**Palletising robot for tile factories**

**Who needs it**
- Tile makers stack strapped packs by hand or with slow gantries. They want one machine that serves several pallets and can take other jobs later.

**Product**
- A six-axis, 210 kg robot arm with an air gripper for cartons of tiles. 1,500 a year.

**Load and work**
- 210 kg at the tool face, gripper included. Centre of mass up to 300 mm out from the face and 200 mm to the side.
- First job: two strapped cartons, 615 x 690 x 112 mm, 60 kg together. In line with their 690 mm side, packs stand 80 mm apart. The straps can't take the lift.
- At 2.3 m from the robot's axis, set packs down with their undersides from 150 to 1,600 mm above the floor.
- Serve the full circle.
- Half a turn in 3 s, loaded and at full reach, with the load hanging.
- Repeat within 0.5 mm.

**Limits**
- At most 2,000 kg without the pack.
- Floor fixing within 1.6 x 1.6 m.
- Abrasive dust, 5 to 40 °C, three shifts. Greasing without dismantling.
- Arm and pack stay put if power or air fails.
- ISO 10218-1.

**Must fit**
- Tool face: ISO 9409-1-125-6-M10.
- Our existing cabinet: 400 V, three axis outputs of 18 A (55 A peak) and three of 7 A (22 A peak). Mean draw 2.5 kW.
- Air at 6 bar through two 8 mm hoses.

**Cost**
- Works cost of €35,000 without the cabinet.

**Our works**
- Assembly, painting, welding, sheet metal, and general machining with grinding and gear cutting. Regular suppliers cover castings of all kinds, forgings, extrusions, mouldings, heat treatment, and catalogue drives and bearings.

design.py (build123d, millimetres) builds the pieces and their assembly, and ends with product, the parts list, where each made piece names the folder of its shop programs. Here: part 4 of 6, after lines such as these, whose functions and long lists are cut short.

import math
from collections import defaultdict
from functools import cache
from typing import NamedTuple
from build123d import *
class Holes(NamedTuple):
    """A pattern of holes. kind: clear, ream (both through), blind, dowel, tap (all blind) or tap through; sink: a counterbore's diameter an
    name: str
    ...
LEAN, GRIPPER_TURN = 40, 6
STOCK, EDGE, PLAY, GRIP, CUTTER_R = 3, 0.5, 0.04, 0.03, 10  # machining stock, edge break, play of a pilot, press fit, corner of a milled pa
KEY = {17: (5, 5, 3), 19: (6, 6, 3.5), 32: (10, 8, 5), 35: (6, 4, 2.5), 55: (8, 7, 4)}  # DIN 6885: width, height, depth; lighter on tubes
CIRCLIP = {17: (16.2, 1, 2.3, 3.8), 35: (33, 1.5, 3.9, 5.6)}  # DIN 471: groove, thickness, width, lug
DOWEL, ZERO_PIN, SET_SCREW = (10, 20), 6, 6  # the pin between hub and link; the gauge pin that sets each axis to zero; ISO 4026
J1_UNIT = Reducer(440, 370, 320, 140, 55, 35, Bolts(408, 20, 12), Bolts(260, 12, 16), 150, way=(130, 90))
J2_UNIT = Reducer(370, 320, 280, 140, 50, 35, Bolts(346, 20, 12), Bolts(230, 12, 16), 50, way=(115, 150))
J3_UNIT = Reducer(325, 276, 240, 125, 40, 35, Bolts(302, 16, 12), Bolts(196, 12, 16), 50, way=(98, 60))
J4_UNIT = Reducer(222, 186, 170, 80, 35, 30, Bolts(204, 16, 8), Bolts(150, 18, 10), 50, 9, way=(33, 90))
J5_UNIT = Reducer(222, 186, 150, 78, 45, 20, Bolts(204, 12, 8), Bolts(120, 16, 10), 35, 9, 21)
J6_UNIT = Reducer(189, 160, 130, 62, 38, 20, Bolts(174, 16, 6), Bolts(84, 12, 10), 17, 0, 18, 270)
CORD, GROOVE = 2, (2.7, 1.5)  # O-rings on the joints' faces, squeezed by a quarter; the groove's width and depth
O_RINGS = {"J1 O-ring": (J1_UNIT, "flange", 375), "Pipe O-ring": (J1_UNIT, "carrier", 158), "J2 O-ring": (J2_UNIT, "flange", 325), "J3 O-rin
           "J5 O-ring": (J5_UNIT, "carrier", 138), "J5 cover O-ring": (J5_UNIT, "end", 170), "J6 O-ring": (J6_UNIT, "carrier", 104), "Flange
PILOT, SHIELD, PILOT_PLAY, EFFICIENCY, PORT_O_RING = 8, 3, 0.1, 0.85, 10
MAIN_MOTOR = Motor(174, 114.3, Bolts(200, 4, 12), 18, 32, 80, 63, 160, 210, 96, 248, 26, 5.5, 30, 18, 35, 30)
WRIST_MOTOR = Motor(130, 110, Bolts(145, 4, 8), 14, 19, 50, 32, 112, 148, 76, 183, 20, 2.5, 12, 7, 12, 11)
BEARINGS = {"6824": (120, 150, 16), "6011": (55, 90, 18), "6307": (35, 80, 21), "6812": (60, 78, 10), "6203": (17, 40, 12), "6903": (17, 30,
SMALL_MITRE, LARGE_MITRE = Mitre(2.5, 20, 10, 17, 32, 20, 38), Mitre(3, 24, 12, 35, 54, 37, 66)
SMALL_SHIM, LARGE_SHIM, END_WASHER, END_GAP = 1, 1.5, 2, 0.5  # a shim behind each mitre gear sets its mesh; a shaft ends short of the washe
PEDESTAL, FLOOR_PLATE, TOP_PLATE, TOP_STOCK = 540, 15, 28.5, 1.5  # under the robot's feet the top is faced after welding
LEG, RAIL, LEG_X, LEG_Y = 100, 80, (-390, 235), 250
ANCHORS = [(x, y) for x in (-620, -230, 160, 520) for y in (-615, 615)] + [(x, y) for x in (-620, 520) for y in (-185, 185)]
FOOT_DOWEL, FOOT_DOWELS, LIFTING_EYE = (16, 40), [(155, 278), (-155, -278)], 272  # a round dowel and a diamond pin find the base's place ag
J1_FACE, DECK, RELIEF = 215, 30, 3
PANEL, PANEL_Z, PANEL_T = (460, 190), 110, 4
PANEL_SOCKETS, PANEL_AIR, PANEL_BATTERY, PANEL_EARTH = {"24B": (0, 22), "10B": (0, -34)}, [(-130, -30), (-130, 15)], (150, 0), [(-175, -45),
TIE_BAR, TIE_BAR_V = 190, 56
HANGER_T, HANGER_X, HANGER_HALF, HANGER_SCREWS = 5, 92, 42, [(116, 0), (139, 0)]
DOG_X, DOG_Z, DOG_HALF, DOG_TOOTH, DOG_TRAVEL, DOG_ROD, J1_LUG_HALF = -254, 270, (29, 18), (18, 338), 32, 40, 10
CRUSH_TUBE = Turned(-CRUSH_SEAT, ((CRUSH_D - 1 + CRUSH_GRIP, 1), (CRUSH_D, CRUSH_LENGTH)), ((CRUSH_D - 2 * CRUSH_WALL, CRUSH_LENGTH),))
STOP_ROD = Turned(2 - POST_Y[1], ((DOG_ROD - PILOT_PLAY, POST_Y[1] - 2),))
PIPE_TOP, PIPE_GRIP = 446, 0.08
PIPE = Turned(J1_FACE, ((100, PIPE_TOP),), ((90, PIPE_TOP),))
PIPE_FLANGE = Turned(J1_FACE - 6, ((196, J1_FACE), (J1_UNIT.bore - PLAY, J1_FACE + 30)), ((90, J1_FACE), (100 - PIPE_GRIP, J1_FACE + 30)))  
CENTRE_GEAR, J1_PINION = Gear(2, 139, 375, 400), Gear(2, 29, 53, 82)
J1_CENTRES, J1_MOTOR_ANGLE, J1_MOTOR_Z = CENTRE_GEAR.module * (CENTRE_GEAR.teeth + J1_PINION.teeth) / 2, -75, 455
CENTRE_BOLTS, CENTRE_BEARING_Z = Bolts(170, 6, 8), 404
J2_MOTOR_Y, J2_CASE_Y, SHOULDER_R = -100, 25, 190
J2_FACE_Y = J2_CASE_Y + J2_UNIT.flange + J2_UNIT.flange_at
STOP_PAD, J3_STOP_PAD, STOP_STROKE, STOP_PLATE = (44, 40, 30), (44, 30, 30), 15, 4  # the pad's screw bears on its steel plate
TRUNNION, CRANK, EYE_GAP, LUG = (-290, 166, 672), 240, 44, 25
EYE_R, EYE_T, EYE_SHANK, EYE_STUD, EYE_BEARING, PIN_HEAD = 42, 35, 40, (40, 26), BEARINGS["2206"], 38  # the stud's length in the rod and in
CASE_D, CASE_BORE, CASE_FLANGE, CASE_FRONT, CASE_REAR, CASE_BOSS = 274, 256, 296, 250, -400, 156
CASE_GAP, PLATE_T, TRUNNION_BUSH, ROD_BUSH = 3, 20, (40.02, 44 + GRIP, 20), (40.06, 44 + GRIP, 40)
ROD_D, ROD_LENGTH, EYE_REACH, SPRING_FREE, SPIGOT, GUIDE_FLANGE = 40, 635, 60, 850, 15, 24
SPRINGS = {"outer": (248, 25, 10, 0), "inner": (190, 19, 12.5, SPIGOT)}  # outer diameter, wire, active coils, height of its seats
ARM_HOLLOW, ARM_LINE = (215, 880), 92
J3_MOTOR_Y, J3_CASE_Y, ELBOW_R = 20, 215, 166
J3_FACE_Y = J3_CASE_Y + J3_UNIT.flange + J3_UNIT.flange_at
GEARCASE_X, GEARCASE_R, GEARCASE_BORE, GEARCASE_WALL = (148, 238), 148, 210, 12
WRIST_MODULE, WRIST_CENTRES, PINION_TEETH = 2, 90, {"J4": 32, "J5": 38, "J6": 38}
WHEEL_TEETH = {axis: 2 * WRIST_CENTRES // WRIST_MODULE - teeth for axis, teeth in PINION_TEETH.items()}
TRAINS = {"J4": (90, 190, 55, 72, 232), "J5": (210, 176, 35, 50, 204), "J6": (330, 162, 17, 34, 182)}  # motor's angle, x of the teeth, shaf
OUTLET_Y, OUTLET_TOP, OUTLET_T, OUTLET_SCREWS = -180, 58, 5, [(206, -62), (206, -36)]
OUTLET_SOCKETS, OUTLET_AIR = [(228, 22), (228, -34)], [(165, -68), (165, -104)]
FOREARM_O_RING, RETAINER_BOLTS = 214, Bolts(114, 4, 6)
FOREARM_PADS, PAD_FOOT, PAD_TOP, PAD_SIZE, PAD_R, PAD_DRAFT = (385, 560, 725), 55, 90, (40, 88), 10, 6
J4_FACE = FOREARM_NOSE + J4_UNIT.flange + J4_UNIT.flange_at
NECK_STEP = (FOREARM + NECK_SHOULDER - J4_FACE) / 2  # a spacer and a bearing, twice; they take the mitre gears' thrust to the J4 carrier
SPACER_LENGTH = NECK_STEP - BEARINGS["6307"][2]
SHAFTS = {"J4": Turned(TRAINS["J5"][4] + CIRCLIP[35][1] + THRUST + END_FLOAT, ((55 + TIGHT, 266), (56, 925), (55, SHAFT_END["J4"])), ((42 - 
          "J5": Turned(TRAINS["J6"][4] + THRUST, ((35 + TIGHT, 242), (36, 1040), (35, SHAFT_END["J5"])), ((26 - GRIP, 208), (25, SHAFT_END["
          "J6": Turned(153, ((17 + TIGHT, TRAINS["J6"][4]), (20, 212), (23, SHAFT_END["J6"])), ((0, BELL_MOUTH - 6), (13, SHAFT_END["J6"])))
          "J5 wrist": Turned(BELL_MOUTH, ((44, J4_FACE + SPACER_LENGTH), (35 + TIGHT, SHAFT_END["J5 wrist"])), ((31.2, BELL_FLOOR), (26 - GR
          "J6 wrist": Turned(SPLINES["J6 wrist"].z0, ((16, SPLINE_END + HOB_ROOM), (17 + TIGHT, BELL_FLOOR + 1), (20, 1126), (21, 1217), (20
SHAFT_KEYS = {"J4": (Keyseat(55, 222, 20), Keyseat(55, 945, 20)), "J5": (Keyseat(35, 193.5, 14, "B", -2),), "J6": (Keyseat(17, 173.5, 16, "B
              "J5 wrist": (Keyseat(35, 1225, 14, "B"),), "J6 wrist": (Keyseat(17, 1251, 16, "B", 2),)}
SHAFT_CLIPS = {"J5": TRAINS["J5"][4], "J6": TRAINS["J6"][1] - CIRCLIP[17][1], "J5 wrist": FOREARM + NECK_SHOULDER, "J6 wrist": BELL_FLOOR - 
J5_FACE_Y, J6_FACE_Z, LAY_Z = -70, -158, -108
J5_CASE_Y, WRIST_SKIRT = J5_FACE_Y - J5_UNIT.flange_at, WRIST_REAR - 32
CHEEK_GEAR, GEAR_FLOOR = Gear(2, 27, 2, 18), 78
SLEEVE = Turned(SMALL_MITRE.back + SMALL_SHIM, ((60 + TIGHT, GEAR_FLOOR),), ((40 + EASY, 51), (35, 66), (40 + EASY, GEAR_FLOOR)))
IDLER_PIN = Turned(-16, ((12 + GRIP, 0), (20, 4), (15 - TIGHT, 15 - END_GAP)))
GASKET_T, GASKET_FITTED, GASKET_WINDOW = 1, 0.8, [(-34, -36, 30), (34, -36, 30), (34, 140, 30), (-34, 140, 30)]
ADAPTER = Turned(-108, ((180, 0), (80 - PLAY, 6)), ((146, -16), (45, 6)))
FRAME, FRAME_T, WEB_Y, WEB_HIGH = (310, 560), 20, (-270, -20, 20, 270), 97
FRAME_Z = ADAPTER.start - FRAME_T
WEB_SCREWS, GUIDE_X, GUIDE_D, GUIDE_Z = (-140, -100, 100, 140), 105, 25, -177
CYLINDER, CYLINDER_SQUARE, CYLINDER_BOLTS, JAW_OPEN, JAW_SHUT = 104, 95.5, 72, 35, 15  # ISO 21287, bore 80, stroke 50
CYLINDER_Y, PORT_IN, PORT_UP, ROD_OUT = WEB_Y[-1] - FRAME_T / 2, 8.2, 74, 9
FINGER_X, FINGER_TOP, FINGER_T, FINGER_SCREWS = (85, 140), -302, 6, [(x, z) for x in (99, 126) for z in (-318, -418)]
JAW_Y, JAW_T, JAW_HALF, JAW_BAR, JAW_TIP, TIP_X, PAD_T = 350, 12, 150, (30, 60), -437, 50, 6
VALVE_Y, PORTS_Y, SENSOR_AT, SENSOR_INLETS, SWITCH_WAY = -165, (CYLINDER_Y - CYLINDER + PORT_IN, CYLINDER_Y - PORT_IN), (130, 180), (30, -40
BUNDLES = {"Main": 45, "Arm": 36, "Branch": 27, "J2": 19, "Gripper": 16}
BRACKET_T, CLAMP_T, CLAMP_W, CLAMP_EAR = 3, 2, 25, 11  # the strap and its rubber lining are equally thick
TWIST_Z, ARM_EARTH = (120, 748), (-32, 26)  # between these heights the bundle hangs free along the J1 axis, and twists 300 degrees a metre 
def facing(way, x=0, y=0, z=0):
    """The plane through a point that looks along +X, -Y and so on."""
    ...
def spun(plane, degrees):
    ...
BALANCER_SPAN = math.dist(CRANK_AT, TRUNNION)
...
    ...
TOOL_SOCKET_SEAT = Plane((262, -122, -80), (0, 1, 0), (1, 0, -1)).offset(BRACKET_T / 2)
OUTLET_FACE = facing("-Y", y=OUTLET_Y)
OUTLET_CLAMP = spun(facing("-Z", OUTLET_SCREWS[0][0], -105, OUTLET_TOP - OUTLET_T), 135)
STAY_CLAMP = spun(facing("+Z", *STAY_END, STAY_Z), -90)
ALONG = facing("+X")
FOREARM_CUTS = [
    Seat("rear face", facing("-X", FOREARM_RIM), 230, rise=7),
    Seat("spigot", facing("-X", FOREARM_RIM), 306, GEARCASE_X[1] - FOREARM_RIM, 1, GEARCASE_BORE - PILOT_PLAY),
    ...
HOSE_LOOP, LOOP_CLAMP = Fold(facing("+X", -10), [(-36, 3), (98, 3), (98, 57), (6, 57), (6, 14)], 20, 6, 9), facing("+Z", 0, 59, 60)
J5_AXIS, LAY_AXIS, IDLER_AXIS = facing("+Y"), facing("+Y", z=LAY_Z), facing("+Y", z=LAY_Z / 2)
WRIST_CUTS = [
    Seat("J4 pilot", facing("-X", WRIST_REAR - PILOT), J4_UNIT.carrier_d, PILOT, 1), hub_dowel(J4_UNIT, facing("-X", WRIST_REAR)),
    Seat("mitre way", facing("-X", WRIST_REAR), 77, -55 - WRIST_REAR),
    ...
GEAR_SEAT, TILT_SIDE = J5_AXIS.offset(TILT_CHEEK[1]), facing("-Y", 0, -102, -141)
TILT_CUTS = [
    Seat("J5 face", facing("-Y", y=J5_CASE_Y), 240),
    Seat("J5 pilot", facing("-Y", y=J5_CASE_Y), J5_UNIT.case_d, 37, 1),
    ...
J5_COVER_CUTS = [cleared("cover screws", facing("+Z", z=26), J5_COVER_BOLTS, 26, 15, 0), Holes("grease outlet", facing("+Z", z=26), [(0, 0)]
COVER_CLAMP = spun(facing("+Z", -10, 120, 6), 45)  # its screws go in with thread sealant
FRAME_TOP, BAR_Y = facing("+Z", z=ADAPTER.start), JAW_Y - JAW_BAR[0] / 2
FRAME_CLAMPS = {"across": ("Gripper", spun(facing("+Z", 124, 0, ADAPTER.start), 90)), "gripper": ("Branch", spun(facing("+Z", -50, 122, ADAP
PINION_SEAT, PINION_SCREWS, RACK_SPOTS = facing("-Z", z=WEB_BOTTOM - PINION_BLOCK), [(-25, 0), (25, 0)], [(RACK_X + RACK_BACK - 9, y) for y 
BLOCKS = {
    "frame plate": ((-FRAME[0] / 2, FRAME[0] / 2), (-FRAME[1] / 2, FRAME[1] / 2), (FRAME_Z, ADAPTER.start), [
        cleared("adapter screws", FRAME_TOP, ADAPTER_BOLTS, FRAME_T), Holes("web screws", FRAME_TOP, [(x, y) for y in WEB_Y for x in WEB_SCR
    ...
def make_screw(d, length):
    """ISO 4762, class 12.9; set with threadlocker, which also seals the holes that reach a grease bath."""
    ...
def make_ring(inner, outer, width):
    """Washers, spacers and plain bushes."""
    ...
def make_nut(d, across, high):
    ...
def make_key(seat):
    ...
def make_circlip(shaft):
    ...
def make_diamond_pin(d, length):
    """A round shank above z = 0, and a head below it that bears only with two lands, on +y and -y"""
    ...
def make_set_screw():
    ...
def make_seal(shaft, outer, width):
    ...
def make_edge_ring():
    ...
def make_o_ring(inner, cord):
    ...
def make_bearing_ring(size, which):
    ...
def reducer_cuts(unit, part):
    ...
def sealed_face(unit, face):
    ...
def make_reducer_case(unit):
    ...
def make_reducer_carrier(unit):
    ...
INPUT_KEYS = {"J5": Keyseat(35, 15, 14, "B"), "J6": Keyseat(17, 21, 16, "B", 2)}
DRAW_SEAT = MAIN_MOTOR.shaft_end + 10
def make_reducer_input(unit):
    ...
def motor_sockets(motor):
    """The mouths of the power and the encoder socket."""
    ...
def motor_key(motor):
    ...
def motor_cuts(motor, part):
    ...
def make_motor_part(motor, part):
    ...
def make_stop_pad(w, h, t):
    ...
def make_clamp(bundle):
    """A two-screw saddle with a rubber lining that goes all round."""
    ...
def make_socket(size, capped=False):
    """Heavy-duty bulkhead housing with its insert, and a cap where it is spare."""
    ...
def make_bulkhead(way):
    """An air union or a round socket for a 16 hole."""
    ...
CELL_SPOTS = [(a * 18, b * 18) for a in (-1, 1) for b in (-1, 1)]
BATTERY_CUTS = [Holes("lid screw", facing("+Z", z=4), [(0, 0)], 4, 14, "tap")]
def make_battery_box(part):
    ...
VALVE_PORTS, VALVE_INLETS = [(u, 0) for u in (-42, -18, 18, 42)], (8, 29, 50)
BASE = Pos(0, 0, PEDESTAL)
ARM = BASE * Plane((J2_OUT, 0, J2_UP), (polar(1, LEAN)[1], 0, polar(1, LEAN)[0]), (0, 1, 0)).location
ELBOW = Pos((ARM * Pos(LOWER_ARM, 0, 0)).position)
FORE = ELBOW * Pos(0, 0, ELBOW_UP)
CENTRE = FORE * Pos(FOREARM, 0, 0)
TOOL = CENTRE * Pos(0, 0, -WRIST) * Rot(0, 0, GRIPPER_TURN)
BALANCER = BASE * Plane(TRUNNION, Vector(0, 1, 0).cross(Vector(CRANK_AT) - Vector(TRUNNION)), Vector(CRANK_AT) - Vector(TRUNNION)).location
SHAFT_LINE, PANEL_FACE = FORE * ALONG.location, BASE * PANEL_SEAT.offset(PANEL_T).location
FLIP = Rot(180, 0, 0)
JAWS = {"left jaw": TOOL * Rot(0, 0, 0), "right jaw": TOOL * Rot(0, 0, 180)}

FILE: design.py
# Reducers: size, place, the bodies of case, carrier and input, the input's turn, its ratio, kg, rated N m at 15 rpm
REDUCERS = {
    "J1": (J1_UNIT, BASE * facing("-Z", z=J1_FACE).location, ("turret", "base", "centre gear"), 0, 35.6, 80, 3136),
    "J2": (J2_UNIT, BASE * J2_AXIS.offset(J2_FACE_Y).location, ("turret", "lower arm", "J2 rotor"), 0, 240, 66, 4410),
    "J3": (J3_UNIT, ELBOW * J3_AXIS.offset(J3_FACE_Y).location, ("elbow", "lower arm", "J3 rotor"), 0, 230, 52, 4900),
    "J4": (J4_UNIT, SHAFT_LINE * Pos(0, 0, J4_FACE), ("elbow", "wrist", "J4 shaft"), 0, 81, 15, 1350),
    "J5": (J5_UNIT, CENTRE * J5_AXIS.offset(J5_FACE_Y).location, ("tilt", "wrist", "J5 input"), 180 / LARGE_MITRE[1], 110, 15, 1350),
    "J6": (J6_UNIT, CENTRE * Pos(0, 0, J6_FACE_Z), ("flange", "tilt", "J6 input"), 0, 80, 9, 784),
}
MOTORS = {"J1": (MAIN_MOTOR, BASE * J1_MOTOR_SEAT.location * Rot(0, 0, -90) * FLIP, "turret"), "J2": (MAIN_MOTOR, BASE * J2_AXIS.offset(J2_MOTOR_Y).location, "turret"),
          "J3": (MAIN_MOTOR, ELBOW * J3_AXIS.offset(J3_MOTOR_Y).location, "elbow"),
          **{axis: (WRIST_MOTOR, SHAFT_LINE * Pos(*WRIST_MOTOR_AT[axis], GEARCASE_X[0]) * Rot(0, 0, turn), "elbow") for axis, turn in (("J4", 90), ("J5", 90), ("J6", 0))}}


def meshing(angle, teeth, mate_teeth, toward):
    """The turn of a gear that lies in the direction toward from one that stands at angle."""
    return toward + 180 + (180 - (angle - toward) * teeth) / mate_teeth

ROTORS = {"J1": BASE * J1_MOTOR_SEAT.location * Rot(0, 0, meshing(0, CENTRE_GEAR.teeth, J1_PINION.teeth, J1_MOTOR_ANGLE)) * FLIP, "J2": MOTORS["J2"][1], "J3": MOTORS["J3"][1],
          **{axis: SHAFT_LINE * Pos(*WRIST_MOTOR_AT[axis], GEARCASE_X[0]) * Rot(0, 0, meshing(0, WHEEL_TEETH[axis], PINION_TEETH[axis], TRAINS[axis][0])) for axis in TRAINS}}
CROSS_TURN = 180 / SMALL_MITRE[1]
CROSS, LAY = (CENTRE * spun(axis, CROSS_TURN).location for axis in (J5_AXIS, LAY_AXIS))
NECK_SPACERS = [SHAFT_LINE * Pos(0, 0, J4_FACE + k * NECK_STEP) for k in (0, 1)]
LARGE_MITRES = {"J5 shaft": CENTRE * ALONG.location, "J5 input": CENTRE * spun(J5_AXIS, REDUCERS["J5"][3]).location}
SMALL_MITRES = {"J6 shaft": CENTRE * ALONG.location, "cross shaft": CROSS * FLIP, "lay shaft": LAY * FLIP, "J6 input": CENTRE * Pos(0, 0, LAY_Z)}
IDLER = CENTRE * spun(IDLER_AXIS.offset(GEAR_FLOOR), meshing(CROSS_TURN, CHEEK_GEAR.teeth, CHEEK_GEAR.teeth, 90)).location
JAW_GEAR = TOOL * PINION_SEAT.location
END_WASHERS = [*[(body, place * Pos(0, 0, -SMALL_MITRE.front)) for body, place in SMALL_MITRES.items()], *[(body, place * Pos(0, 0, GEAR_FLOOR + CHEEK_GEAR.z1)) for body, place in (("cross shaft", CROSS), ("lay shaft", LAY))],
               *[(body, place * Pos(0, 0, IDLER_PIN.outside[-1][1] + END_GAP)) for body, place in (("tilt", IDLER), ("flange", JAW_GEAR))]]
LOCKED_KEYS = [("J4 shaft", SHAFT_LINE, SHAFT_KEYS["J4"][0]), ("J5 shaft", SHAFT_LINE, SHAFT_KEYS["J5 wrist"][0]), ("J5 input", REDUCERS["J5"][1] * Rot(0, 0, REDUCERS["J5"][3]), INPUT_KEYS["J5"])]
LOOP_PLACE, GEAR_COVER_PLACE = FORE * Pos(FOREARM_PADS[1], 0, PAD_TOP), CENTRE * GEAR_SEAT.offset(GASKET_FITTED).location
EYE_PLACE = BALANCER * facing("+Y", z=BALANCER_SPAN).location
# Cable clamps: the bundle, the body, the place, and whether it stands on thin plate
CLAMPS = {"base": ("Main", "base", BASE * BASE_CLAMP.location, True), **{name: (bundle, "turret", BASE * seat.location, False) for name, (bundle, seat) in TURRET_CLAMPS.items()},
          **{name: ("Arm", "lower arm", ARM * seat.location, False) for name, seat in zip(("arm foot", "arm head"), ARM_CLAMP_SEATS)},
          "stay": ("Arm", "elbow", ELBOW * STAY_CLAMP.location, True), "outlet": ("Arm", "elbow", ELBOW * OUTLET_CLAMP.location, True),
          "loop": ("Branch", "elbow", LOOP_PLACE * LOOP_CLAMP.location, True), "wrist": ("Branch", "tilt", GEAR_COVER_PLACE * COVER_CLAMP.location, True),
          **{name: (bundle, "flange", TOOL * seat.location, False) for name, (bundle, seat) in FRAME_CLAMPS.items()}}

# ======== The list of parts

YELLOW, WHITE, GREY, BLACK = "#e3c414 paint", "#d5d8d2 paint", "#3b3e42 paint", "black paint"
IRON, MILD, SHEET, ALUMINIUM, GEAR_STEEL, TOUGH = "ductile iron", "mild steel S235", "steel DC01", "aluminium 6061-T6", "case-hardening steel 16MnCr5", "alloy steel 42CrMo4"
SHAFTING, STRONG, STAINLESS, RACE_STEEL = "hardened shaft steel", "structural steel S355", "stainless steel 304", "bearing steel 100Cr6"
PIECES, COPIES, BODIES = {}, defaultdict(list), defaultdict(list)


def listed(name, entry, part, body, places):
    """Enters a piece and gives its copies. body: one for all, or one for each place."""
    PIECES[name] = entry
    for k in range(len(places)):
        COPIES[name].append(f"{name}-{len(COPIES[name]) + 1}")
        BODIES[body if isinstance(body, str) else list(body)[k * len(body) // len(places)]].append(COPIES[name][-1])
    return [place * part for place in places]


def made(name, material, finish, part, body, *places):
    return listed(name, {"folder": name.lower().replace(" ", "_"), "material": material, "finish": finish}, part, body, places)


def bought(name, what, finish, part, body, *places, **more):
    return listed(name, {"bought": what, "finish": finish, **more}, part, body, places)


def spots(frame, cuts, name=None, lift=0):
    """Where the heads of a hole pattern's screws bear; lift is the thickness that they clamp on tapped holes."""
    return [frame * cut.plane.location * Pos(u, v, lift - cut.sink[1]) for cut in cuts if isinstance(cut, Holes) and name in (None, cut.name) for u, v in cut.spots]


def screws(name, d, length, body, places):
    return bought(name, f"ISO4762 M{d}x{length}", "blackened steel", make_screw(d, length), body, *places)


def threads(cuts):
    return [{"male": False, "d": cut.d, "pitch": pitch(cut), "from": cut.plane.from_local_coords((u, v, 0)), "to": cut.plane.from_local_coords((u, v, -cut.depth))}
            for cut in cuts if "tap" in cut.kind for u, v in cut.spots]


def thread(male, d, lead, z0, z1):
    return [{"male": male, "d": d, "pitch": lead, "from": [0, 0, z0], "to": [0, 0, z1]}]


def reducer(axis, part):
    unit, place, bodies, input_turn, ratio, kg, rated = REDUCERS[axis]
    k = ("case", "carrier", "input").index(part)
    turn = {"lower arm": LEAN - 90, "flange": GRIPPER_TURN}.get(bodies[k], input_turn * (k == 2))
    what = f"cycloidal reducer {unit.flange_d} x {unit.length}, {ratio} to 1, {rated} N m at 15 rpm, {round(rated * 3 ** 0.3, -1):.0f} at 5 rpm, with main bearings, seals and input gear"
    shape = (make_reducer_case, make_reducer_carrier, make_reducer_input)[k](unit)
    return bought(f"{axis} reducer {part}", what, "ground steel" if k else "blackened steel", shape, bodies[k], place * Rot(0, 0, turn),
                  material="steel", threads=threads(reducer_cuts(unit, part)), **({"grams": kg * (350, 610)[k]} if k < 2 else {}))


def motor_copy(axis):
    number = int(axis[1])
    return ("Main", number) if number < 4 else ("Wrist", number - 3)


def motors(size, part):
    name = "Main" if size is MAIN_MOTOR else "Wrist"
    what = (f"AC servo motor {size.square}, 400 V, {size.kw} kW without end and {3.6 * size.kw:.0f} kW for seconds, {size.torque} N m at {size.amps} A, 4000 rpm, "
            f"with {size.brake} N m spring brake, shaft seal, and an absolute encoder that also reads its thermistor")
    share, finish, material = {"stator": (600, BLACK, "steel"), "rotor": (250, "ground steel", "steel"), "brake": (138, BLACK, "steel"), "encoder": (11, "#c0281e plastic", "PBT"), "encoder board": (1, "green plastic", "FR4")}[part]
    axes = [axis for axis in MOTORS if MOTORS[axis][0] is size]
    bodies, places = zip(*[(f"{axis} rotor", ROTORS[axis]) if part == "rotor" else (MOTORS[axis][2], MOTORS[axis][1]) for axis in axes])
    return bought(f"{name} motor {part}", what, finish, make_motor_part(size, part), bodies, *places,
                  material=material, grams=size.kg * share, threads=threads(motor_cuts(size, part)))


# Rolling bearings: the body of the outer ring, that of the inner ring, and the place
BEARING_SEATS = {
    "6824": [("turret", "centre gear", BASE * Pos(0, 0, CENTRE_BEARING_Z))],
    "6011": [("elbow", "J4 shaft", SHAFT_LINE * Pos(0, 0, TRAINS["J4"][4]))],
    "6307": [("wrist", "J5 shaft", place * Pos(0, 0, SPACER_LENGTH)) for place in NECK_SPACERS],
    "6903": [("elbow", "J6 shaft", SHAFT_LINE * Pos(0, 0, SHAFTS["J6"].start))],
    "6812": [("tilt", "wrist", CROSS * Pos(0, 0, GEAR_FLOOR - BEARINGS["6812"][2]))],
    "6203": [(outer, inner, place * Pos(0, 0, z)) for outer, inner, place in (("wrist", "cross shaft", CROSS), ("tilt", "lay shaft", LAY)) for z in (SLEEVE.start, SLEEVE.inside[1][1])],
    "6202": [("idler", "tilt", IDLER * Pos(0, 0, 4)), ("jaw pinion", "flange", JAW_GEAR * Pos(0, 0, 4))],
    "2206": [("balancer rod", "lower arm", EYE_PLACE * Pos(0, 0, -EYE_BEARING[2] / 2))],
}
BEARING_NAMES = {"6307": "ball bearing 6307-2RS", "2206": "sealed spherical roller bearing BS2-2206-2RS with grease groove, C 66 kN, C0 60 kN"}


def bearing(size, which):
    seats = BEARING_SEATS[size]
    return bought(f"Bearing {size} {which}", "{}, {} x {} x {}".format(BEARING_NAMES.get(size, f"ball bearing {size}"), *BEARINGS[size]), "ground steel", make_bearing_ring(size, which),
                  [seat[which == "inner"] for seat in seats], *[seat[2] for seat in seats], material="bearing steel")


def keys(name, *seats):
    """seats: the body, the shaft's place and the keyseat."""
    first = seats[0][2]
    return bought(name, "parallel key DIN 6885 {} {} x {} x {}".format(first.form, *KEY[first.shaft][:2], first.length), "steel", make_key(first), [s[0] for s in seats],
                  *[place * key_plane(seat).location for _, place, seat in seats], material="steel C45")


def circlips(axis):
    shaft = TRAINS[axis][2]
    groove, thick, *_ = CIRCLIP[shaft]
    return bought(f"{axis} circlip", f"shaft circlip DIN 471 {shaft} x {thick}, groove {groove} x {thick + 0.1:g}", "blackened steel", make_circlip(shaft), f"{axis} shaft",
                  *[SHAFT_LINE * Pos(0, 0, SHAFT_CLIPS[which]) for which in (axis, f"{axis} wrist")], material="spring steel", flexible=True)


def dowels(name, size, body, *places):
    """Each stands half in either piece."""
    return bought(name, "ISO2338 {}x{}".format(*size), "ground steel", make_bar(*size, ()), body, *[place * Pos(0, 0, -size[1] / 2) for place in places])


def diamond_pins(name, size, body, *places):
    """Beside a pilot or a round dowel a pin only sets the angle, so it is relieved toward that axis: each place has its x along that line."""
    return bought(name, "hardened locating pin {} x {}, press-fit shank m6, diamond head {:g}".format(*size, size[0] - PLAY), "ground steel", make_diamond_pin(*size), body, *places, material="hardened steel")


def radial(frame, cuts, name):
    """The mouths of holes, each with its x pointing away from the pattern's centre."""
    return [frame * cut.plane.location * Pos(u, v) * Rot(0, 0, math.degrees(math.atan2(v, u))) for cut in cuts if cut.name == name for u, v in cut.spots]


def clamps(bundle):
    own = [clamp for clamp in CLAMPS.values() if clamp[0] == bundle]
    return bought(f"{bundle} clamp", f"two-screw saddle clamp for {BUNDLES[bundle]} mm, steel, rubber-lined", "zinc steel", make_clamp(bundle), [c[1] for c in own], *[c[2] for c in own], material="steel", grams=2 * BUNDLES[bundle])


def clamp_screws(name, length, thin):
    own = [clamp for clamp in CLAMPS.values() if clamp[3] == thin]
    return screws(name, 6, length, [c[1] for c in own], [place * Pos(*p, CLAMP_T) for bundle, _, place, _ in own for p in clamp_spots(bundle)])


def clamp_copies(name):
    """The copies of a clamp and of its two screws."""
    bundle, _, _, thin = CLAMPS[name]
    k, j = ([other for other, clamp in CLAMPS.items() if clamp[i] == same].index(name) + 1 for i, same in ((0, bundle), (3, thin)))
    return f"{bundle} clamp-{k}", [f"{'Short clamp' if thin else 'Clamp'} screw-{n}" for n in (2 * j - 1, 2 * j)]


def spring(which, hand):
    """A spring maker coils it from ground bar, and peens, presets and tests it; its shear runs from 380 to 720 MPa over the whole stroke."""
    outer, wire, coils, seat = SPRINGS[which]
    rate, grams = 78500 * wire ** 4 / (8 * (outer - wire) ** 3 * coils), 7.85e-3 * (math.pi * wire) ** 2 / 4 * (outer - wire) * (coils + 1.5)
    what = f"compression spring EN 13906-1, 51CrV4, shot-peened and preset, wire {wire}, outer diameter {outer}, free length {SPRING_FREE - 2 * seat}, {coils} active coils, {rate:.1f} N/mm, {hand}-handed, ends closed and ground"
    return bought(f"{which.title()} spring", what, BLACK, make_spring(which), "balancer", BALANCER * Pos(0, 0, SPRING_SEAT + seat), material="spring steel", grams=round(grams, -2))


def stop_pads(name, size, body, places):
    return bought(name, "buffer {} x {} x {}, 90 Shore A on a steel plate, stroke {}".format(*size, STOP_STROKE), "black rubber", make_stop_pad(*size), body, *places, material="rubber NBR")


def seal(name, size, body, place):
    return bought(name, "rotary shaft seal {} x {} x {}, NBR".format(*size), "black rubber", make_seal(*size), body, place, material="rubber NBR")


def o_ring(name, body, face=None, d=None):
    """It lies just under a face; on a reducer, in the groove that O_RINGS names."""
    if name in O_RINGS:
        unit, side, d = O_RINGS[name]
        face = next(place for size, place, *_ in REDUCERS.values() if size is unit) * sealed_face(unit, side).location
    return bought(name, f"ORING {d}x{CORD}", "black rubber", make_o_ring(d, CORD), body, face * Pos(0, 0, -GROOVE[1] / 2), material="rubber NBR")


def sleeve(name, what, size, finish, body, *places, material="steel"):
    return bought(name, "{} {:.0f} x {:.0f} x {}".format(what, *size), finish, make_ring(*size), body, *places, material=material)


LEG_SPOTS = [(x, y) for x in LEG_X for y in (-LEG_Y, LEG_Y)]
RAIL_Z = (FLOOR_PLATE + RAIL / 2, PEDESTAL - TOP_PLATE - RAIL / 2)
PIN_PLACES = {side: BASE * seat.location for side, seat in PIN_SEATS.items()}
CRANK_PLACE, FRONT_PLACE, GUIDE_PLACE = ARM * Pos(0, -CRANK, TRUNNION[1]), BALANCER * Pos(0, 0, CASE_FRONT), BALANCER * Pos(0, 0, CASE_FRONT + PLATE_T)
J5_COVER_PLACE = CENTRE * facing("-Y", y=J5_CASE_Y - J5_UNIT.flange).location
VALVE_PLACE = TOOL * Pos(-105, VALVE_Y, ADAPTER.start) * Rot(0, 0, 90)
SENSOR_PLACE = TOOL * Pos(*SENSOR_AT, ADAPTER.start)
EARTH_POINTS = [PANEL_FACE * Pos(*PANEL_EARTH[0]), PANEL_FACE * Pos(*PANEL_EARTH[1], -PANEL_T) * FLIP, ARM * ARM_CLAMP_SEATS[0].location * Pos(*ARM_EARTH)]  # the first takes the cabinet's lead
UNIONS = [PANEL_FACE * Pos(*p) for p in PANEL_AIR] + [ELBOW * OUTLET_FACE.location * Pos(*p) for p in OUTLET_AIR] + [ELBOW * TOOL_SOCKET_SEAT.location]
CYLINDERS = [jaw * facing("-Y", 0, CYLINDER_Y, GUIDE_Z).location for jaw in JAWS.values()]
JAW_PLACES, PAD_PLACES = ([TOOL * facing("-Y", y=y).location for y in (left, -JAW_Y)] for left in (JAW_Y + JAW_T, JAW_Y - PAD_T))  # both tips stand at the pack's middle
FINGER_PLACES = [JAW_PLACES[0] * Pos(sum(FINGER_X), 0) * Rot(0, 180, 0), JAW_PLACES[1] * Pos(0, 0, JAW_T)]
STOP_PLACES = [BASE * seat.location for seat in STOP_SEATS] + [ARM * seat.location for seat in J3_STOP_SEATS]
GUIDE_RODS = [TOOL * facing("+Y", x, -FRAME[1] / 2, GUIDE_Z).location for x in (-GUIDE_X, GUIDE_X)]
GREASED = [("base", BASE, BASE_CUTS), ("turret", BASE, TURRET_CUTS), ("lower arm", ARM, ARM_CUTS), ("elbow", ELBOW, ELBOW_CUTS), ("elbow", FORE, FOREARM_CUTS), ("wrist", CENTRE, WRIST_CUTS),
           ("tilt", CENTRE, TILT_CUTS), ("tilt", J5_COVER_PLACE, J5_COVER_CUTS), ("balancer", GUIDE_PLACE, GUIDE_CUTS), ("balancer rod", EYE_PLACE, EYE_CUTS)]
NIPPLES, PLUGS = ([(body, place) for body, frame, cuts in GREASED for place in spots(frame, cuts, f"grease {which}")] for which in ("inlet", "outlet"))
PORTS = [(body, frame * cut.plane.offset(-cut.depth / 2).location) for body, frame, cuts in GREASED for cut in cuts if cut.name == "port O-ring"]


def on_jaws(which, name, lift=0):
    return [place for jaw in JAWS.values() for place in spots(jaw, BLOCKS[which][3], name, lift)]


def at(place, x=0, y=0, z=0):
    return [round(c, 3) for c in (place * Pos(x, y, z)).position]


def way(place, direction):
    return list((place * Pos(Vector(direction).normalized())).position - place.position)


# ======== Wiring
# The controller's cabinet, with its 30 A breaker and the fuses of its outputs, is left out. Through the two base sockets it supplies:
#   on the power socket, 400 V three-phase from its six-axis amplifier: 18 A (55 peak) to each of J1 to J3, 7 A (22 peak) to each of J4 to J6, on screened single cores
#   there too, in a module of their own, 24 V from its brake outputs: 1.2 A to each brake; its stop circuit cuts the amplifier and these outputs
#   there too, earth to each motor, the base and the lower arm; the cabinet's own earth lead goes under the screw on the panel. The power screens are clamped in the plugs' shells
#   on the signal socket, 5 V, 0.3 A and a serial pair from its axis card to each encoder; the four cells in the base add 6 V, 0.1 mA through a 0.5 A fuse and two splices
#   there too, on pins 37 to 42, its earth plate to the six encoder screens; tinned copper braid, clamped in the socket's shell, screens the stripped pairs
#   there too, 24 V, 1 A, two valve outputs and three inputs (jaws, air pressure) from its I/O, on the tool cable; air at 6 bar comes in two hoses

TOOL_CORES = [("+24V", "brown", 1), ("0V tool", "blue", 1), ("VALVE1", "white", 0.1), ("VALVE2", "green", 0.1), ("JAW1", "yellow", 0.01), ("JAW2", "grey", 0.01), ("AIR OK", "pink", 0.01)]
PHASE_PINS, EARTH_PIN, BRAKE_PINS = {"U": ("1", "brown"), "V": ("2", "black"), "W": ("6", "grey")}, "3", {"+": ("4", "red"), "-": ("5", "blue")}  # six-pole servo power insert, 5 + PE; in M23 with its 4 to 6 mm2 contacts
SENSOR_PINS = [("1", "brown"), ("3", "blue"), ("4", "black"), ("2", "white")]  # IEC 60947-5-2: supply, return, signal, second signal


def end(on, by, place, point=(0, 0, 0), out=(0, 0, 1), **more):
    return {"on": on, "by": by, "at": at(place, *point), "out": way(place, out), **more}


def hold(place, point, along, **by):
    return {**by, "at": at(place, *point), "along": way(place, along)}


def clamped(*names):
    return {name: hold(CLAMPS[name][2], (0, 0, BUNDLES[CLAMPS[name][0]] / 2 + CLAMP_T), (1, 0, 0), by=clamp_copies(name)[0]) for name in names}


def led(place, *points):
    return [at(place, *p) for p in points]


def sleeved(*via):
    return {"via": list(via), "cover": "grey sleeve"}


def conduit(*via):
    return {"via": list(via), "cover": "conduit 20"}


def hose(start, finish, colour):
    return {"kind": f"{colour} PU hose 8x5", "d": 8, "from": start, "to": finish}


def tool_cable(start, finish, first_pin=1):
    return {"kind": "7x0.2 screened robot cable", "d": 6.1, "from": start, "to": finish, "cores": [[net, str(first_pin + k), str(k + 1), colour, amps] for k, (net, colour, amps) in enumerate(TOOL_CORES)]}


def motor_ends(axis, power_exit=None, encoder_exit=None):
    motor, place, _ = MOTORS[axis]
    size, k = motor_copy(axis)
    return {f"{axis} {name}": end(f"{size} motor {part}-{k}", plug, place, mouth, (0, 1, 0), keyed=f"coded for {axis}", **({"exit": turn} if turn else {}), **({"mm2": 6} if "M23" in plug else {}))
            for name, part, plug, mouth, turn in zip(("power", "encoder"), ("stator", "encoder"), ("M23 6" if size == "Main" else "M17 6", "M12 8"), motor_sockets(motor), (power_exit, encoder_exit))}


def motor_leads():
    """The cables and the single wires of all six motors. The encoder cables are stripped behind the panel: two pairs go on to the signal socket, the third to the cells, and each screen's drain wire to a pin of its own."""
    cables, wires = [], [["+6V", "cells.1", "plus.1", "AWG22 orange", 0.001], ["0V cells", "cells.2", "minus.1", "AWG22 grey", 0.001]]
    for k, (axis, (motor, *_)) in enumerate(MOTORS.items()):
        (mm2, d), power = (6, 7) if motor is MAIN_MOTOR else (1.5, 4.7), {"from": "power", "to": f"{axis} power"}
        cables += [{"kind": f"1x{mm2} screened robot cable 600 V", "d": d, **power, "cores": [[f"{axis} {phase}", str(4 * k + j), pin, colour, motor.amps]]} for j, (phase, (pin, colour)) in enumerate(PHASE_PINS.items(), 1)]
        wires += [["PE", f"power.{4 * k + 4}", f"{axis} power.{EARTH_PIN}", f"{mm2} mm2 green-yellow flex 600 V"]]
        cables += [{"kind": "2x0.5 screened robot cable", "d": 5.5, **power, "cores": [[f"{axis} BRAKE{sign}", str(2 * k + j), pin, colour, 1.2] for j, (sign, (pin, colour)) in enumerate(BRAKE_PINS.items(), 29)]}]
        cores = [("+5V", "red", 0.3), ("0V", "black", 0.3), (f"{axis} DATA+", "white", 0.01), (f"{axis} DATA-", "green", 0.01), ("+6V", "orange", 0.001), ("0V cells", "grey", 0.001),
                 ("SCREEN", "clear", 0.001)]
        sources = [f"signal.{4 * k + j}" for j in range(1, 5)] + ["plus.1", "minus.1", f"signal.{37 + k}"]
        cables += [{"kind": "7x0.25 screened robot cable, three twisted pairs and drain wire", "d": 6.1, "from": "jackets", "to": f"{axis} encoder",
                    "cores": [[net, str(7 * k + j), str(j), colour, amps] for j, (net, colour, amps) in enumerate(cores, 1)]}]
        wires += [[net, source, f"jackets.{7 * k + j}", f"0.25 mm2 {colour}", amps] for j, (source, (net, colour, amps)) in enumerate(zip(sources, cores), 1)]
    return cables, wires


def main_harness():
    cables, wires = motor_leads()
    ends = {name: end("Connector panel-1", "heavy-duty", PANEL_FACE, (*PANEL_SOCKETS[size], -6), (0, 0, -1), drawn=f"{name.title()} socket-1", fitted_in_place=True, keyed="by size", **more)
            for name, size, more in (("power", "24B", {"amps": 40, "mm2": 6}), ("signal", "10B", {}))}
    ends |= {"cells": end("Battery box-1", "solder", PANEL_FACE, (*PANEL_BATTERY, -62), (0, 0, -1), row=(0, 1, 0), pitch=10), "jackets": hold(PANEL_FACE, (0, -22, -85), (0, 0.5, -1), by="strip"),
             "plus": hold(PANEL_FACE, (110, 0, -115), (-1, 0, 0), by="splice"), "minus": hold(PANEL_FACE, (65, -10, -85), (-0.6, -0.2, 1), by="splice"),
             "tool": end("Outlet apron-1", "M12 8", UNIONS[4], (0, 0, -16), (0, 0, -1), drawn="Tool socket-1", fitted_in_place=True)}
    ends |= motor_ends("J1", (0, 0, -1)) | motor_ends("J2") | motor_ends("J3", (0, -1, 0)) | motor_ends("J4") | motor_ends("J5", (-1, 0, 0)) | motor_ends("J6", (-1, 0, 0), (0, -1, 0))
    ends |= {f"air {k}": end(f"Air union-{k}", "fitting", UNIONS[k - 1], (0, 0, -16), (0, 0, -1)) for k in range(1, 5)}
    ends |= {name: end(f"Earth screw-{k + 1}", "ring M6", EARTH_POINTS[k], out=out, row=way(EARTH_POINTS[k], (0, 0, 1))) for name, k, out in (("base earth", 1, (1, 0, 0)), ("arm earth", 2, (0, 1, 0)))}
    wires += [["PE", f"power.{pin}", f"{name}.1", "2.5 mm2 green-yellow flex"] for pin, name in ((25, "base earth"), (26, "arm earth"))]
    holds = clamped("base", *TURRET_CLAMPS, "arm foot", "arm head", "stay", "outlet") | {
        "panel": hold(PANEL_FACE, (0, TIE_BAR_V - BUNDLES["Main"] / 2, 15 - TIE_BAR), (0, 0, -1), tie="Tie bar-1"), "fork": hold(BASE, (-195, -110, 500), (-0.3, -0.7, -0.7)), "J2": hold(BASE, (215, -285, 450), (1, 0, 0)),
        "hood": hold(ELBOW, (55, -202, 112), (-1, -0.45, 0.35)), "J3": hold(ELBOW, (-72, -215, -70), (0, 0, -1)), "upper": hold(ELBOW, (-15, -205, 235), (0, 0.5, 1))}
    runs = [
        ["power", 180, "panel"], {"via": ["signal", 85, "jackets"], "cover": "grey braid"}, ["jackets", 120, "panel"], ["cells", 75, "plus", 60, "minus", 110, *led(PANEL_FACE, (25, -22, -50)), "jackets"], ["air 1", 240, "panel"], ["air 2", 225, "panel"], ["base earth", 285, "panel"],
        sleeved("panel", 335, *led(BASE, (-170, 0, 58), (-60, 0, 48)), "base"), sleeved("base", 690, "axis"),
        sleeved("axis", 240, *led(BASE, (-48, -14, 805)), "cheek rear"), sleeved("cheek rear", 250, *led(BASE, (-130, -30, 580)), "fork"),
        sleeved("fork", 245, *led(BASE, (-170, -175, 460)), "J1 power"), ["fork", 380, *led(BASE, (-200, -190, 480), (-175, -185, 560), (-125, -170, 655)), "J1 encoder"],
        sleeved("fork", 140, "side"), sleeved("side", 425, *led(BASE, (-80, -270, 420), (40, -305, 430)), "J2"), ["J2", 145, "J2 power"], ["J2", 195, *led(BASE, (295, -320, 490)), "J2 encoder"],
        sleeved("axis", 360, *led(BASE, (52, -10, 805), (98, -11, 755)), "cheek front"), sleeved("cheek front", 295, *led(BASE, (85, 50, 475), (50, 130, 450)), "turret"),
        sleeved("turret", 235, *led(BASE, (65, 295, 432)), "shoulder"),
        sleeved("shoulder", 580, *led(BASE, (290, 320, 480), (320, 320, 600), (430, 315, 700)), "arm foot"), ["arm foot", 195, *led(CLAMPS["arm foot"][2], (45, 30, 22), (10, 75, 12)), "arm earth"],
        sleeved("arm foot", 680, *led(ARM, (370, ARM_LINE, 318), (440, ARM_LINE, 290), (565, ARM_LINE, 255), (690, ARM_LINE, 300), (770, ARM_LINE, 350)), "arm head"),
        sleeved("arm head", 630, *led(ELBOW, (-13, 400, -76), (105, 440, -45), (190, 450, 20), (235, 440, 130)), "stay"),
        sleeved("stay", 520, *led(ELBOW, (280, 200, 175), (275, 110, 90), (258, 10, 33), (243, -55, 28)), "outlet"),
        ["outlet", 200, *led(ELBOW, (165, -130, -5), (155, -110, -50)), "air 3"], ["outlet", 240, *led(ELBOW, (165, -130, -5), (155, -100, -70)), "air 4"], ["outlet", 190, *led(ELBOW, (175, -140, -5)), "tool"],
        sleeved("outlet", 212, *led(ELBOW, (160, -135, 32), (118, -150, 58), (88, -175, 95)), "hood"), sleeved("hood", 275, *led(ELBOW, (-40, -215, 75), (-72, -215, 10)), "J3"),
        ["J3", 185, *led(ELBOW, (-45, -225, -125)), "J3 power"], ["J3", 180, *led(ELBOW, (-40, -212, -150)), "J3 encoder"],
        ["hood", 175, *led(ELBOW, (-10, -205, 145)), "J5 power"], ["hood", 165, *led(ELBOW, (-10, -225, 140)), "J5 encoder"], ["hood", 185, *led(ELBOW, (-15, -228, 160)), "upper"],
        ["upper", 155, *led(ELBOW, (35, -175, 300)), "J4 power"], ["upper", 155, "J4 encoder"], sleeved("upper", 350, *led(ELBOW, (-20, -120, 265), (-25, 20, 262)), "J6 power"), ["upper", 290, *led(ELBOW, (-20, -120, 260)), "J6 encoder"]]
    return {"name": "Arm", "after": "@panel", "ends": ends, "holds": holds, "runs": runs, "wires": wires,
            "cables": cables + [tool_cable("signal", "tool", 29), hose("air 1", "air 3", "blue"), hose("air 2", "air 4", "red")]}

def harnesses():
    deck = TOOL * FRAME_TOP.location
    inlets = {name: end("Valve block-1", by, VALVE_PLACE, (u, -42, 20), (0, -1, 0)) for name, by, u in zip(("blue in", "signal in", "red in"), ("fitting", "M12 8", "fitting"), VALVE_INLETS)}
    tool = {"name": "Dress pack", "after": "Pack stop screw-1", "cables": [hose("blue", "blue in", "blue"), hose("red", "red in", "red"), tool_cable("signal", "signal in")],
            "ends": {"blue": end("Air union-3", "fitting", UNIONS[2], (0, 0, 18)), "red": end("Air union-4", "fitting", UNIONS[3], (0, 0, 18)), "signal": end("Tool socket-1", "M12 8", UNIONS[4], (0, 0, 18)), **inlets},
            "holds": {"mouth": hold(ELBOW, (385, -75, -140), (0.55, 0.7, 0.4)), **clamped("loop", "wrist", "gripper")},
            "runs": [["blue", 350, *led(ELBOW, (215, -235, -125), (300, -170, -150)), "mouth"], ["red", 340, *led(ELBOW, (215, -235, -140), (300, -170, -160)), "mouth"], ["signal", 112, "mouth"],
                     conduit("mouth", 680, *led(ELBOW, (390, 20, 30), (425, 92, 200), (470, 72, 340)), "loop"),
                     conduit("loop", 1300, *led(FORE, (720, 90, 155), (780, 270, 90), (840, 390, -30), (990, 310, -60), (1140, 165, -45)), "wrist"),  # its bow takes the turns of J4 and J5
                     conduit("wrist", 1130, *led(TOOL, (30, 170, 20), (-90, 280, -20), (-280, 360, -20), (-390, 220, -60), (-220, 85, -88)), "gripper"),  # this loop winds round the adapter with J6
                     *[["gripper", length, *led(deck, (40, 125, 40), (125, 50, 60), (115, -70, 60), (40, VALVE_Y + u, 25)), name] for u, name, length in zip(VALVE_INLETS, inlets, (530, 495, 510))]]}

    cores = lambda *nets: [[net, pin, pin, colour, 0.02] for net, (pin, colour) in zip(("+24V", "0V tool", *nets), SENSOR_PINS)]
    valves = [end("Valve block-1", "fitting", VALVE_PLACE, (*outlet, 70)) for outlet in VALVE_PORTS]
    ports = [end(f"Cylinder body-{1 + (y < 0)}", "fitting", TOOL, (0, y, GUIDE_Z + PORT_UP)) for y in (-PORTS_Y[1], -PORTS_Y[0], PORTS_Y[1], PORTS_Y[0])]
    switches = [end(f"Cylinder body-{k}", "lead", TOOL, (-CYLINDER_SQUARE / 2, side * SWITCH_WAY[1], GUIDE_Z), (-1, 0, 0)) for k, side in ((1, 1), (2, -1))]
    inputs = [end("Sensor box-1", "M8 3", SENSOR_PLACE, (-28, u, 24), (-1, 0, 0), keyed="by length") for u in SENSOR_INLETS]
    lead = lambda k: {"kind": "3x0.14 cable", "d": 3.2, "from": "switch", "to": "input", "cores": cores(f"JAW{k}")}
    rise = lambda side: led(TOOL, *[(-SWITCH_WAY[0], side * SWITCH_WAY[1], z) for z in (FRAME_Z, ADAPTER.start + 10)])
    short = [{"name": f"Right jaw, {colour}", "ends": {"valve": valves[k], "port": ports[k]}, "cables": [hose("valve", "port", colour)], "runs": [["valve", 215, *led(deck, (-55, -PORTS_Y[1 - k], 110)), "port"]]}
             for k, colour in enumerate(("red", "blue"))]
    short += [{"name": "Left jaw switch", "ends": {"switch": switches[0], "input": inputs[0]}, "cables": [lead(1)], "runs": [["switch", 235, *rise(1), "input"]]}]
    across = {"name": "Gripper", "after": "Pack stop screw-1", "holds": {**clamped("across"), "fan": hold(CLAMPS["across"][2], (34, 2, 14), (1, 0.2, 0.3))},
              "ends": {"red": valves[2], "blue": valves[3], "rear": ports[2], "front": ports[3], "switch": switches[1], "input": inputs[1],
                       "box": end("Sensor box-1", "M8 4", SENSOR_PLACE, (-12, -68, 24), (0, -1, 0)), "valve": end("Valve block-1", "M8 4", VALVE_PLACE, (-45, -38, 20), (0, -1, 0))},
              "cables": [hose("red", "rear", "red"), hose("blue", "front", "blue"), lead(2), {"kind": "4x0.25 cable", "d": 4.5, "from": "box", "to": "valve", "cores": cores("JAW1", "JAW2")}],
              "runs": [["red", 365, *led(deck, (-50, -145, 110), (90, -110, 55)), "across"], ["blue", 360, *led(deck, (-50, -128, 110), (80, -115, 65), (122, -60, 20)), "across"], ["valve", 290, *led(deck, (40, -200, 20), (105, -115, 20)), "across"],
                       ["switch", 400, *rise(-1), *led(deck, (70, -170, 15)), "across"], ["across", 35, "fan"], ["fan", 305, *led(deck, (85, 110, 60), (20, 215, 65)), "rear"],
                       ["fan", 275, *led(deck, (90, 100, 70), (30, 165, 80)), "front"], ["fan", 175, *led(deck, (75, 90, 17), (35, 120, 20)), "input"], ["fan", 51, "box"]]}
    return [main_harness(), tool, across, *short]


if __name__ == "__main__":
    assembly = Compound(children=[
        *made("Floor plate", MILD, WHITE, make_floor_plate(), "base", Pos()),  # Floor plate
        *made("Leg", MILD, WHITE, make_tube("leg"), "base", *[Pos(x, y, FLOOR_PLATE) * Rot(0, 0, 180) for x, y in LEG_SPOTS]),  # Leg
        *made("Side rail", MILD, WHITE, make_tube("side rail"), "base", *[facing("+X", LEG_X[0] + LEG / 2, y, z).location for z in RAIL_Z for y in (-LEG_Y, LEG_Y)]),  # Side rail
        *made("Cross rail", MILD, WHITE, make_tube("cross rail"), "base", *[spun(facing("+Y", x, LEG / 2 - LEG_Y, z), 180).location for z in RAIL_Z for x in LEG_X]),  # Cross rail
        *made("Gusset", MILD, WHITE, make_gusset(), "base", *[Pos(x, y, FLOOR_PLATE) * Rot(0, 0, a) * facing("-Y", LEG / 2).location for x, y in LEG_SPOTS for a in (180 * (x < 0), math.copysign(90, y))]),  # Gusset
        *made("Top plate", MILD, WHITE, make_top_plate(), "base", BASE),  # Top plate
        *bought("Anchor stud", "bonded floor anchor M20, the end that stands above the floor", "zinc steel", make_bar(20, 50, ()), "base", *[Pos(*p) for p in ANCHORS], material="steel", threads=thread(True, 20, 2.5, 50, 0)),  # Anchor stud
        *bought("Anchor nut", "ISO4032 M20", "zinc steel", make_nut(20, 30, 18), "base", *[Pos(*p, FLOOR_PLATE) for p in ANCHORS]),  # Anchor nut
        *made("Base", "cast iron", GREY, make_base(), "base", BASE),  # Base
        *screws("Base screw", 20, 55, "base", spots(BASE, BASE_CUTS, "base screws")),  # Base screw
        *dowels("Foot dowel", FOOT_DOWEL, "base", spots(BASE, TOP_PLATE_CUTS, "foot dowels")[0]),  # Foot dowel
        *diamond_pins("Foot diamond pin", FOOT_DOWEL, "base", radial(BASE, TOP_PLATE_CUTS, "foot dowels")[1] * FLIP),  # Foot diamond pin
        *made("Stop dog", TOUGH, "blackened steel", make_stop_dog(), "stop dog", BASE),  # Stop dog
        *made("Crush tube", MILD, "blackened steel", make_turned(CRUSH_TUBE), "stop dog", *[BASE * face.location for face in DOG_FACES]),  # Crush tube
        *made("Stop rod", SHAFTING, "ground steel", make_turned(STOP_ROD), "base", BASE * DOG_AXIS.location),  # Stop rod
        *bought("Post screw", "ISO4026 M6x6", "blackened steel", make_set_screw(), "base", *[BASE * Pos(*p, DOG_Z + STOP_ROD.outside[0][0] / 2 + SET_SCREW) for p in POST_SCREWS]),  # Post screw
        *made("Cable hanger", MILD, GREY, make_cable_hanger(), "base", BASE),  # Cable hanger
        *screws("Hanger screw", 6, 16, "base", spots(BASE, BASE_CUTS, "hanger screws", HANGER_T)),  # Hanger screw
        *made("Connector panel", SHEET, GREY, make_connector_panel(), "base", BASE * PANEL_SEAT.location),  # Connector panel
        *screws("Panel screw", 6, 12, "base", spots(BASE, BASE_CUTS, "panel screws", PANEL_T)),  # Panel screw
        *screws("Earth screw", 6, 8, ("base", "base", "lower arm"), EARTH_POINTS),  # Earth screw
        *bought("Power socket", "heavy-duty bulkhead socket 24B, six modules: 12 x 40 A 830 V, 16 x 16 A 500 V, 12 x 10 A", "grey paint", make_socket("24B"), "base", PANEL_FACE * Pos(*PANEL_SOCKETS["24B"]), material="aluminium", grams=330),  # Power socket
        *bought("Signal socket", "heavy-duty bulkhead socket 10B, 42 x 10 A", "grey paint", make_socket("10B"), "base", PANEL_FACE * Pos(*PANEL_SOCKETS["10B"]), material="aluminium", grams=180),  # Signal socket
        *screws("Base socket screw", 4, 8, "base", spots(BASE * PANEL_SEAT.location, PANEL_CUTS[:2], lift=4)),  # Base socket screw
        *bought("Battery box", "panel battery box for 4 D cells, 6 V, with 0.5 A fuse", "black plastic", make_battery_box("box"), "base", PANEL_FACE * Pos(*PANEL_BATTERY), material="ABS", grams=150, threads=threads(BATTERY_CUTS)),  # Battery box
        *bought("Battery lid", "lid of the panel box", "black plastic", make_battery_box("lid"), "base", PANEL_FACE * Pos(*PANEL_BATTERY), material="ABS", grams=30),  # Battery lid
        *screws("Battery lid screw", 4, 20, "base", spots(PANEL_FACE * Pos(*PANEL_BATTERY), BATTERY_CUTS, lift=8)),  # Battery lid screw
        *made("Tie bar", SHEET, GREY, make_tie_bar(), "base", PANEL_FACE * facing("+Y", 0, TIE_BAR_V, -PANEL_T).location),  # Tie bar
        *bought("Cell", "alkaline cell D, 1.5 V", "zinc steel", make_bar(33, 61.5, ()), "base", *[PANEL_FACE * Pos(*PANEL_BATTERY) * Pos(*p, -57.5) for p in CELL_SPOTS], material="steel", grams=140),  # Cell
        *bought("Air union", "push-in bulkhead union for 8 mm hose, M16 x 1.5", "nickel", make_bulkhead(6), ("base", "elbow"), *UNIONS[:4], material="brass", threads=thread(True, 16, 1.5, 0, -16)),  # Air union
        *bought("Tool socket", "circular socket M12, 8 pins, M16 x 1.5", "nickel", make_bulkhead(0), "elbow", UNIONS[4], material="brass", threads=thread(True, 16, 1.5, 0, -16)),  # Tool socket
        *bought("Lock nut", "panel nut M16 x 1.5", "nickel", make_nut(16, 20, 5), ("base", "base", "elbow", "elbow", "elbow"), *[p * Pos(0, 0, -5 - t) for p, t in zip(UNIONS, (PANEL_T, PANEL_T, OUTLET_T, OUTLET_T, BRACKET_T))], material="brass", threads=thread(False, 16, 1.5, 0, 5)),  # Lock nut
        *reducer("J1", "case"),  # J1 reducer case
        *reducer("J1", "carrier"),  # J1 reducer carrier
        *reducer("J1", "input"),  # J1 reducer input
        *reducer("J2", "case"),  # J2 reducer case
        *reducer("J2", "carrier"),  # J2 reducer carrier
        *reducer("J2", "input"),  # J2 reducer input
        *reducer("J3", "case"),  # J3 reducer case
        *reducer("J3", "carrier"),  # J3 reducer carrier
        *reducer("J3", "input"),  # J3 reducer input
        *reducer("J4", "case"),  # J4 reducer case
        *reducer("J4", "carrier"),  # J4 reducer carrier
        *reducer("J4", "input"),  # J4 reducer input
        *reducer("J5", "case"),  # J5 reducer case
        *reducer("J5", "carrier"),  # J5 reducer carrier
        *reducer("J5", "input"),  # J5 reducer input
        *reducer("J6", "case"),  # J6 reducer case
        *reducer("J6", "carrier"),  # J6 reducer carrier
        *reducer("J6", "input"),  # J6 reducer input
        *diamond_pins("Hub dowel", DOWEL, [bodies[1] for _, _, bodies, *_ in REDUCERS.values()], *[p for frame, cuts in ((BASE, BASE_CUTS), (ARM, ARM_CUTS), (CENTRE, WRIST_CUTS + TILT_CUTS)) for p in radial(frame, cuts, "hub dowel")]),  # Hub dowel
        *motors(MAIN_MOTOR, "stator"),  # Main motor stator
        *motors(MAIN_MOTOR, "rotor"),  # Main motor rotor
        *motors(MAIN_MOTOR, "brake"),  # Main motor brake
        *motors(MAIN_MOTOR, "encoder"),  # Main motor encoder
        *motors(MAIN_MOTOR, "encoder board"),  # Main motor encoder board
        *motors(WRIST_MOTOR, "stator"),  # Wrist motor stator
        *motors(WRIST_MOTOR, "rotor"),  # Wrist motor rotor
        *motors(WRIST_MOTOR, "brake"),  # Wrist motor brake
        *motors(WRIST_MOTOR, "encoder"),  # Wrist motor encoder
        *motors(WRIST_MOTOR, "encoder board"),  # Wrist motor encoder board
        *bearing("6824", "outer"),  # Bearing 6824 outer
        *bearing("6824", "inner"),  # Bearing 6824 inner
        *bearing("6011", "outer"),  # Bearing 6011 outer
        *bearing("6011", "inner"),  # Bearing 6011 inner
        *bearing("6307", "outer"),  # Bearing 6307 outer
        *bearing("6307", "inner"),  # Bearing 6307 inner
        *bearing("6903", "outer"),  # Bearing 6903 outer
        *bearing("6903", "inner"),  # Bearing 6903 inner
        *bearing("6812", "outer"),  # Bearing 6812 outer
        *bearing("6812", "inner"),  # Bearing 6812 inner
        *bearing("6203", "outer"),  # Bearing 6203 outer
        *bearing("6203", "inner"),  # Bearing 6203 inner
        *bearing("6202", "outer"),  # Bearing 6202 outer
        *bearing("6202", "inner"),  # Bearing 6202 inner
        *bearing("2206", "outer"),  # Bearing 2206 outer
        *bearing("2206", "inner"),  # Bearing 2206 inner
        *bought("Motor O-ring", "ORING 93x3", "black rubber", make_o_ring(93, 3), [m[2] for m in MOTORS.values()], *[m[1] * Pos(0, 0, 3.8) for m in MOTORS.values()], material="rubber NBR"),  # Motor O-ring
        *bought("Port O-ring", f"ORING {PORT_O_RING}x{CORD}", "black rubber", make_o_ring(PORT_O_RING, CORD), [body for body, _ in PORTS], *[p for _, p in PORTS], material="rubber NBR"),  # Port O-ring
        *o_ring("J1 O-ring", "turret"),  # J1 O-ring
        *o_ring("Pipe O-ring", "base"),  # Pipe O-ring
        *o_ring("J2 O-ring", "turret"),  # J2 O-ring
        *o_ring("J3 O-ring", "elbow"),  # J3 O-ring
        *o_ring("Forearm O-ring", "elbow", SHAFT_LINE * Pos(0, 0, GEARCASE_X[1]), FOREARM_O_RING),  # Forearm O-ring
        *o_ring("J4 O-ring", "wrist"),  # J4 O-ring
        *o_ring("J5 O-ring", "wrist"),  # J5 O-ring
        *o_ring("J5 cover O-ring", "tilt"),  # J5 cover O-ring
        *o_ring("J6 O-ring", "tilt"),  # J6 O-ring
        *o_ring("Flange O-ring", "flange"),  # Flange O-ring
        *bought("Sealing cap", "sealing cap 50 x 7, NBR on a steel cup", "black rubber", make_bar(J2_UNIT.bore + 0.3, 7, ()), "lower arm", *[REDUCERS[axis][1] * Pos(0, 0, -7) for axis in ("J2", "J3")], material="rubber NBR"),  # Sealing cap
        *keys("Main motor key", *[(f"{axis} rotor", ROTORS[axis], motor_key(MAIN_MOTOR)) for axis in ("J1", "J2", "J3")]),  # Main motor key
        *keys("Wrist motor key", *[(f"{axis} rotor", ROTORS[axis], motor_key(WRIST_MOTOR)) for axis in TRAINS]),  # Wrist motor key
        *screws("Main motor screw", 12, 35, ("turret", "turret", "elbow"), [p for axis, frame, cuts in (("J1", BASE, TURRET_CUTS), ("J2", BASE, TURRET_CUTS), ("J3", ELBOW, ELBOW_CUTS)) for p in spots(frame, cuts, f"{axis} motor screws", MAIN_MOTOR.flange)]),  # Main motor screw
        *screws("Wrist motor screw", 8, 25, "elbow", [p for axis in TRAINS for p in spots(ELBOW, ELBOW_CUTS, f"{axis} motor screws", WRIST_MOTOR.flange)]),  # Wrist motor screw
        *screws("Main draw bolt", 8, 25, ("J1 rotor", "J2 rotor", "J3 rotor"), [ROTORS["J1"] * Pos(0, 0, J1_PINION.z1 + 3), ROTORS["J2"] * Pos(0, 0, DRAW_SEAT), ROTORS["J3"] * Pos(0, 0, DRAW_SEAT)]),  # Main draw bolt
        *made("Cable pipe", STRONG, "ground steel", make_turned(PIPE), "base", BASE),  # Cable pipe
        *made("Pipe flange", STRONG, "steel", make_turned(PIPE_FLANGE, PIPE_FLANGE_CUTS), "base", BASE),  # Pipe flange
        *bought("Pipe grommet", "edge ring for a 100 x 5 tube", "black rubber", make_edge_ring(), "base", BASE * Pos(0, 0, PIPE_TOP), material="rubber NBR"),  # Pipe grommet
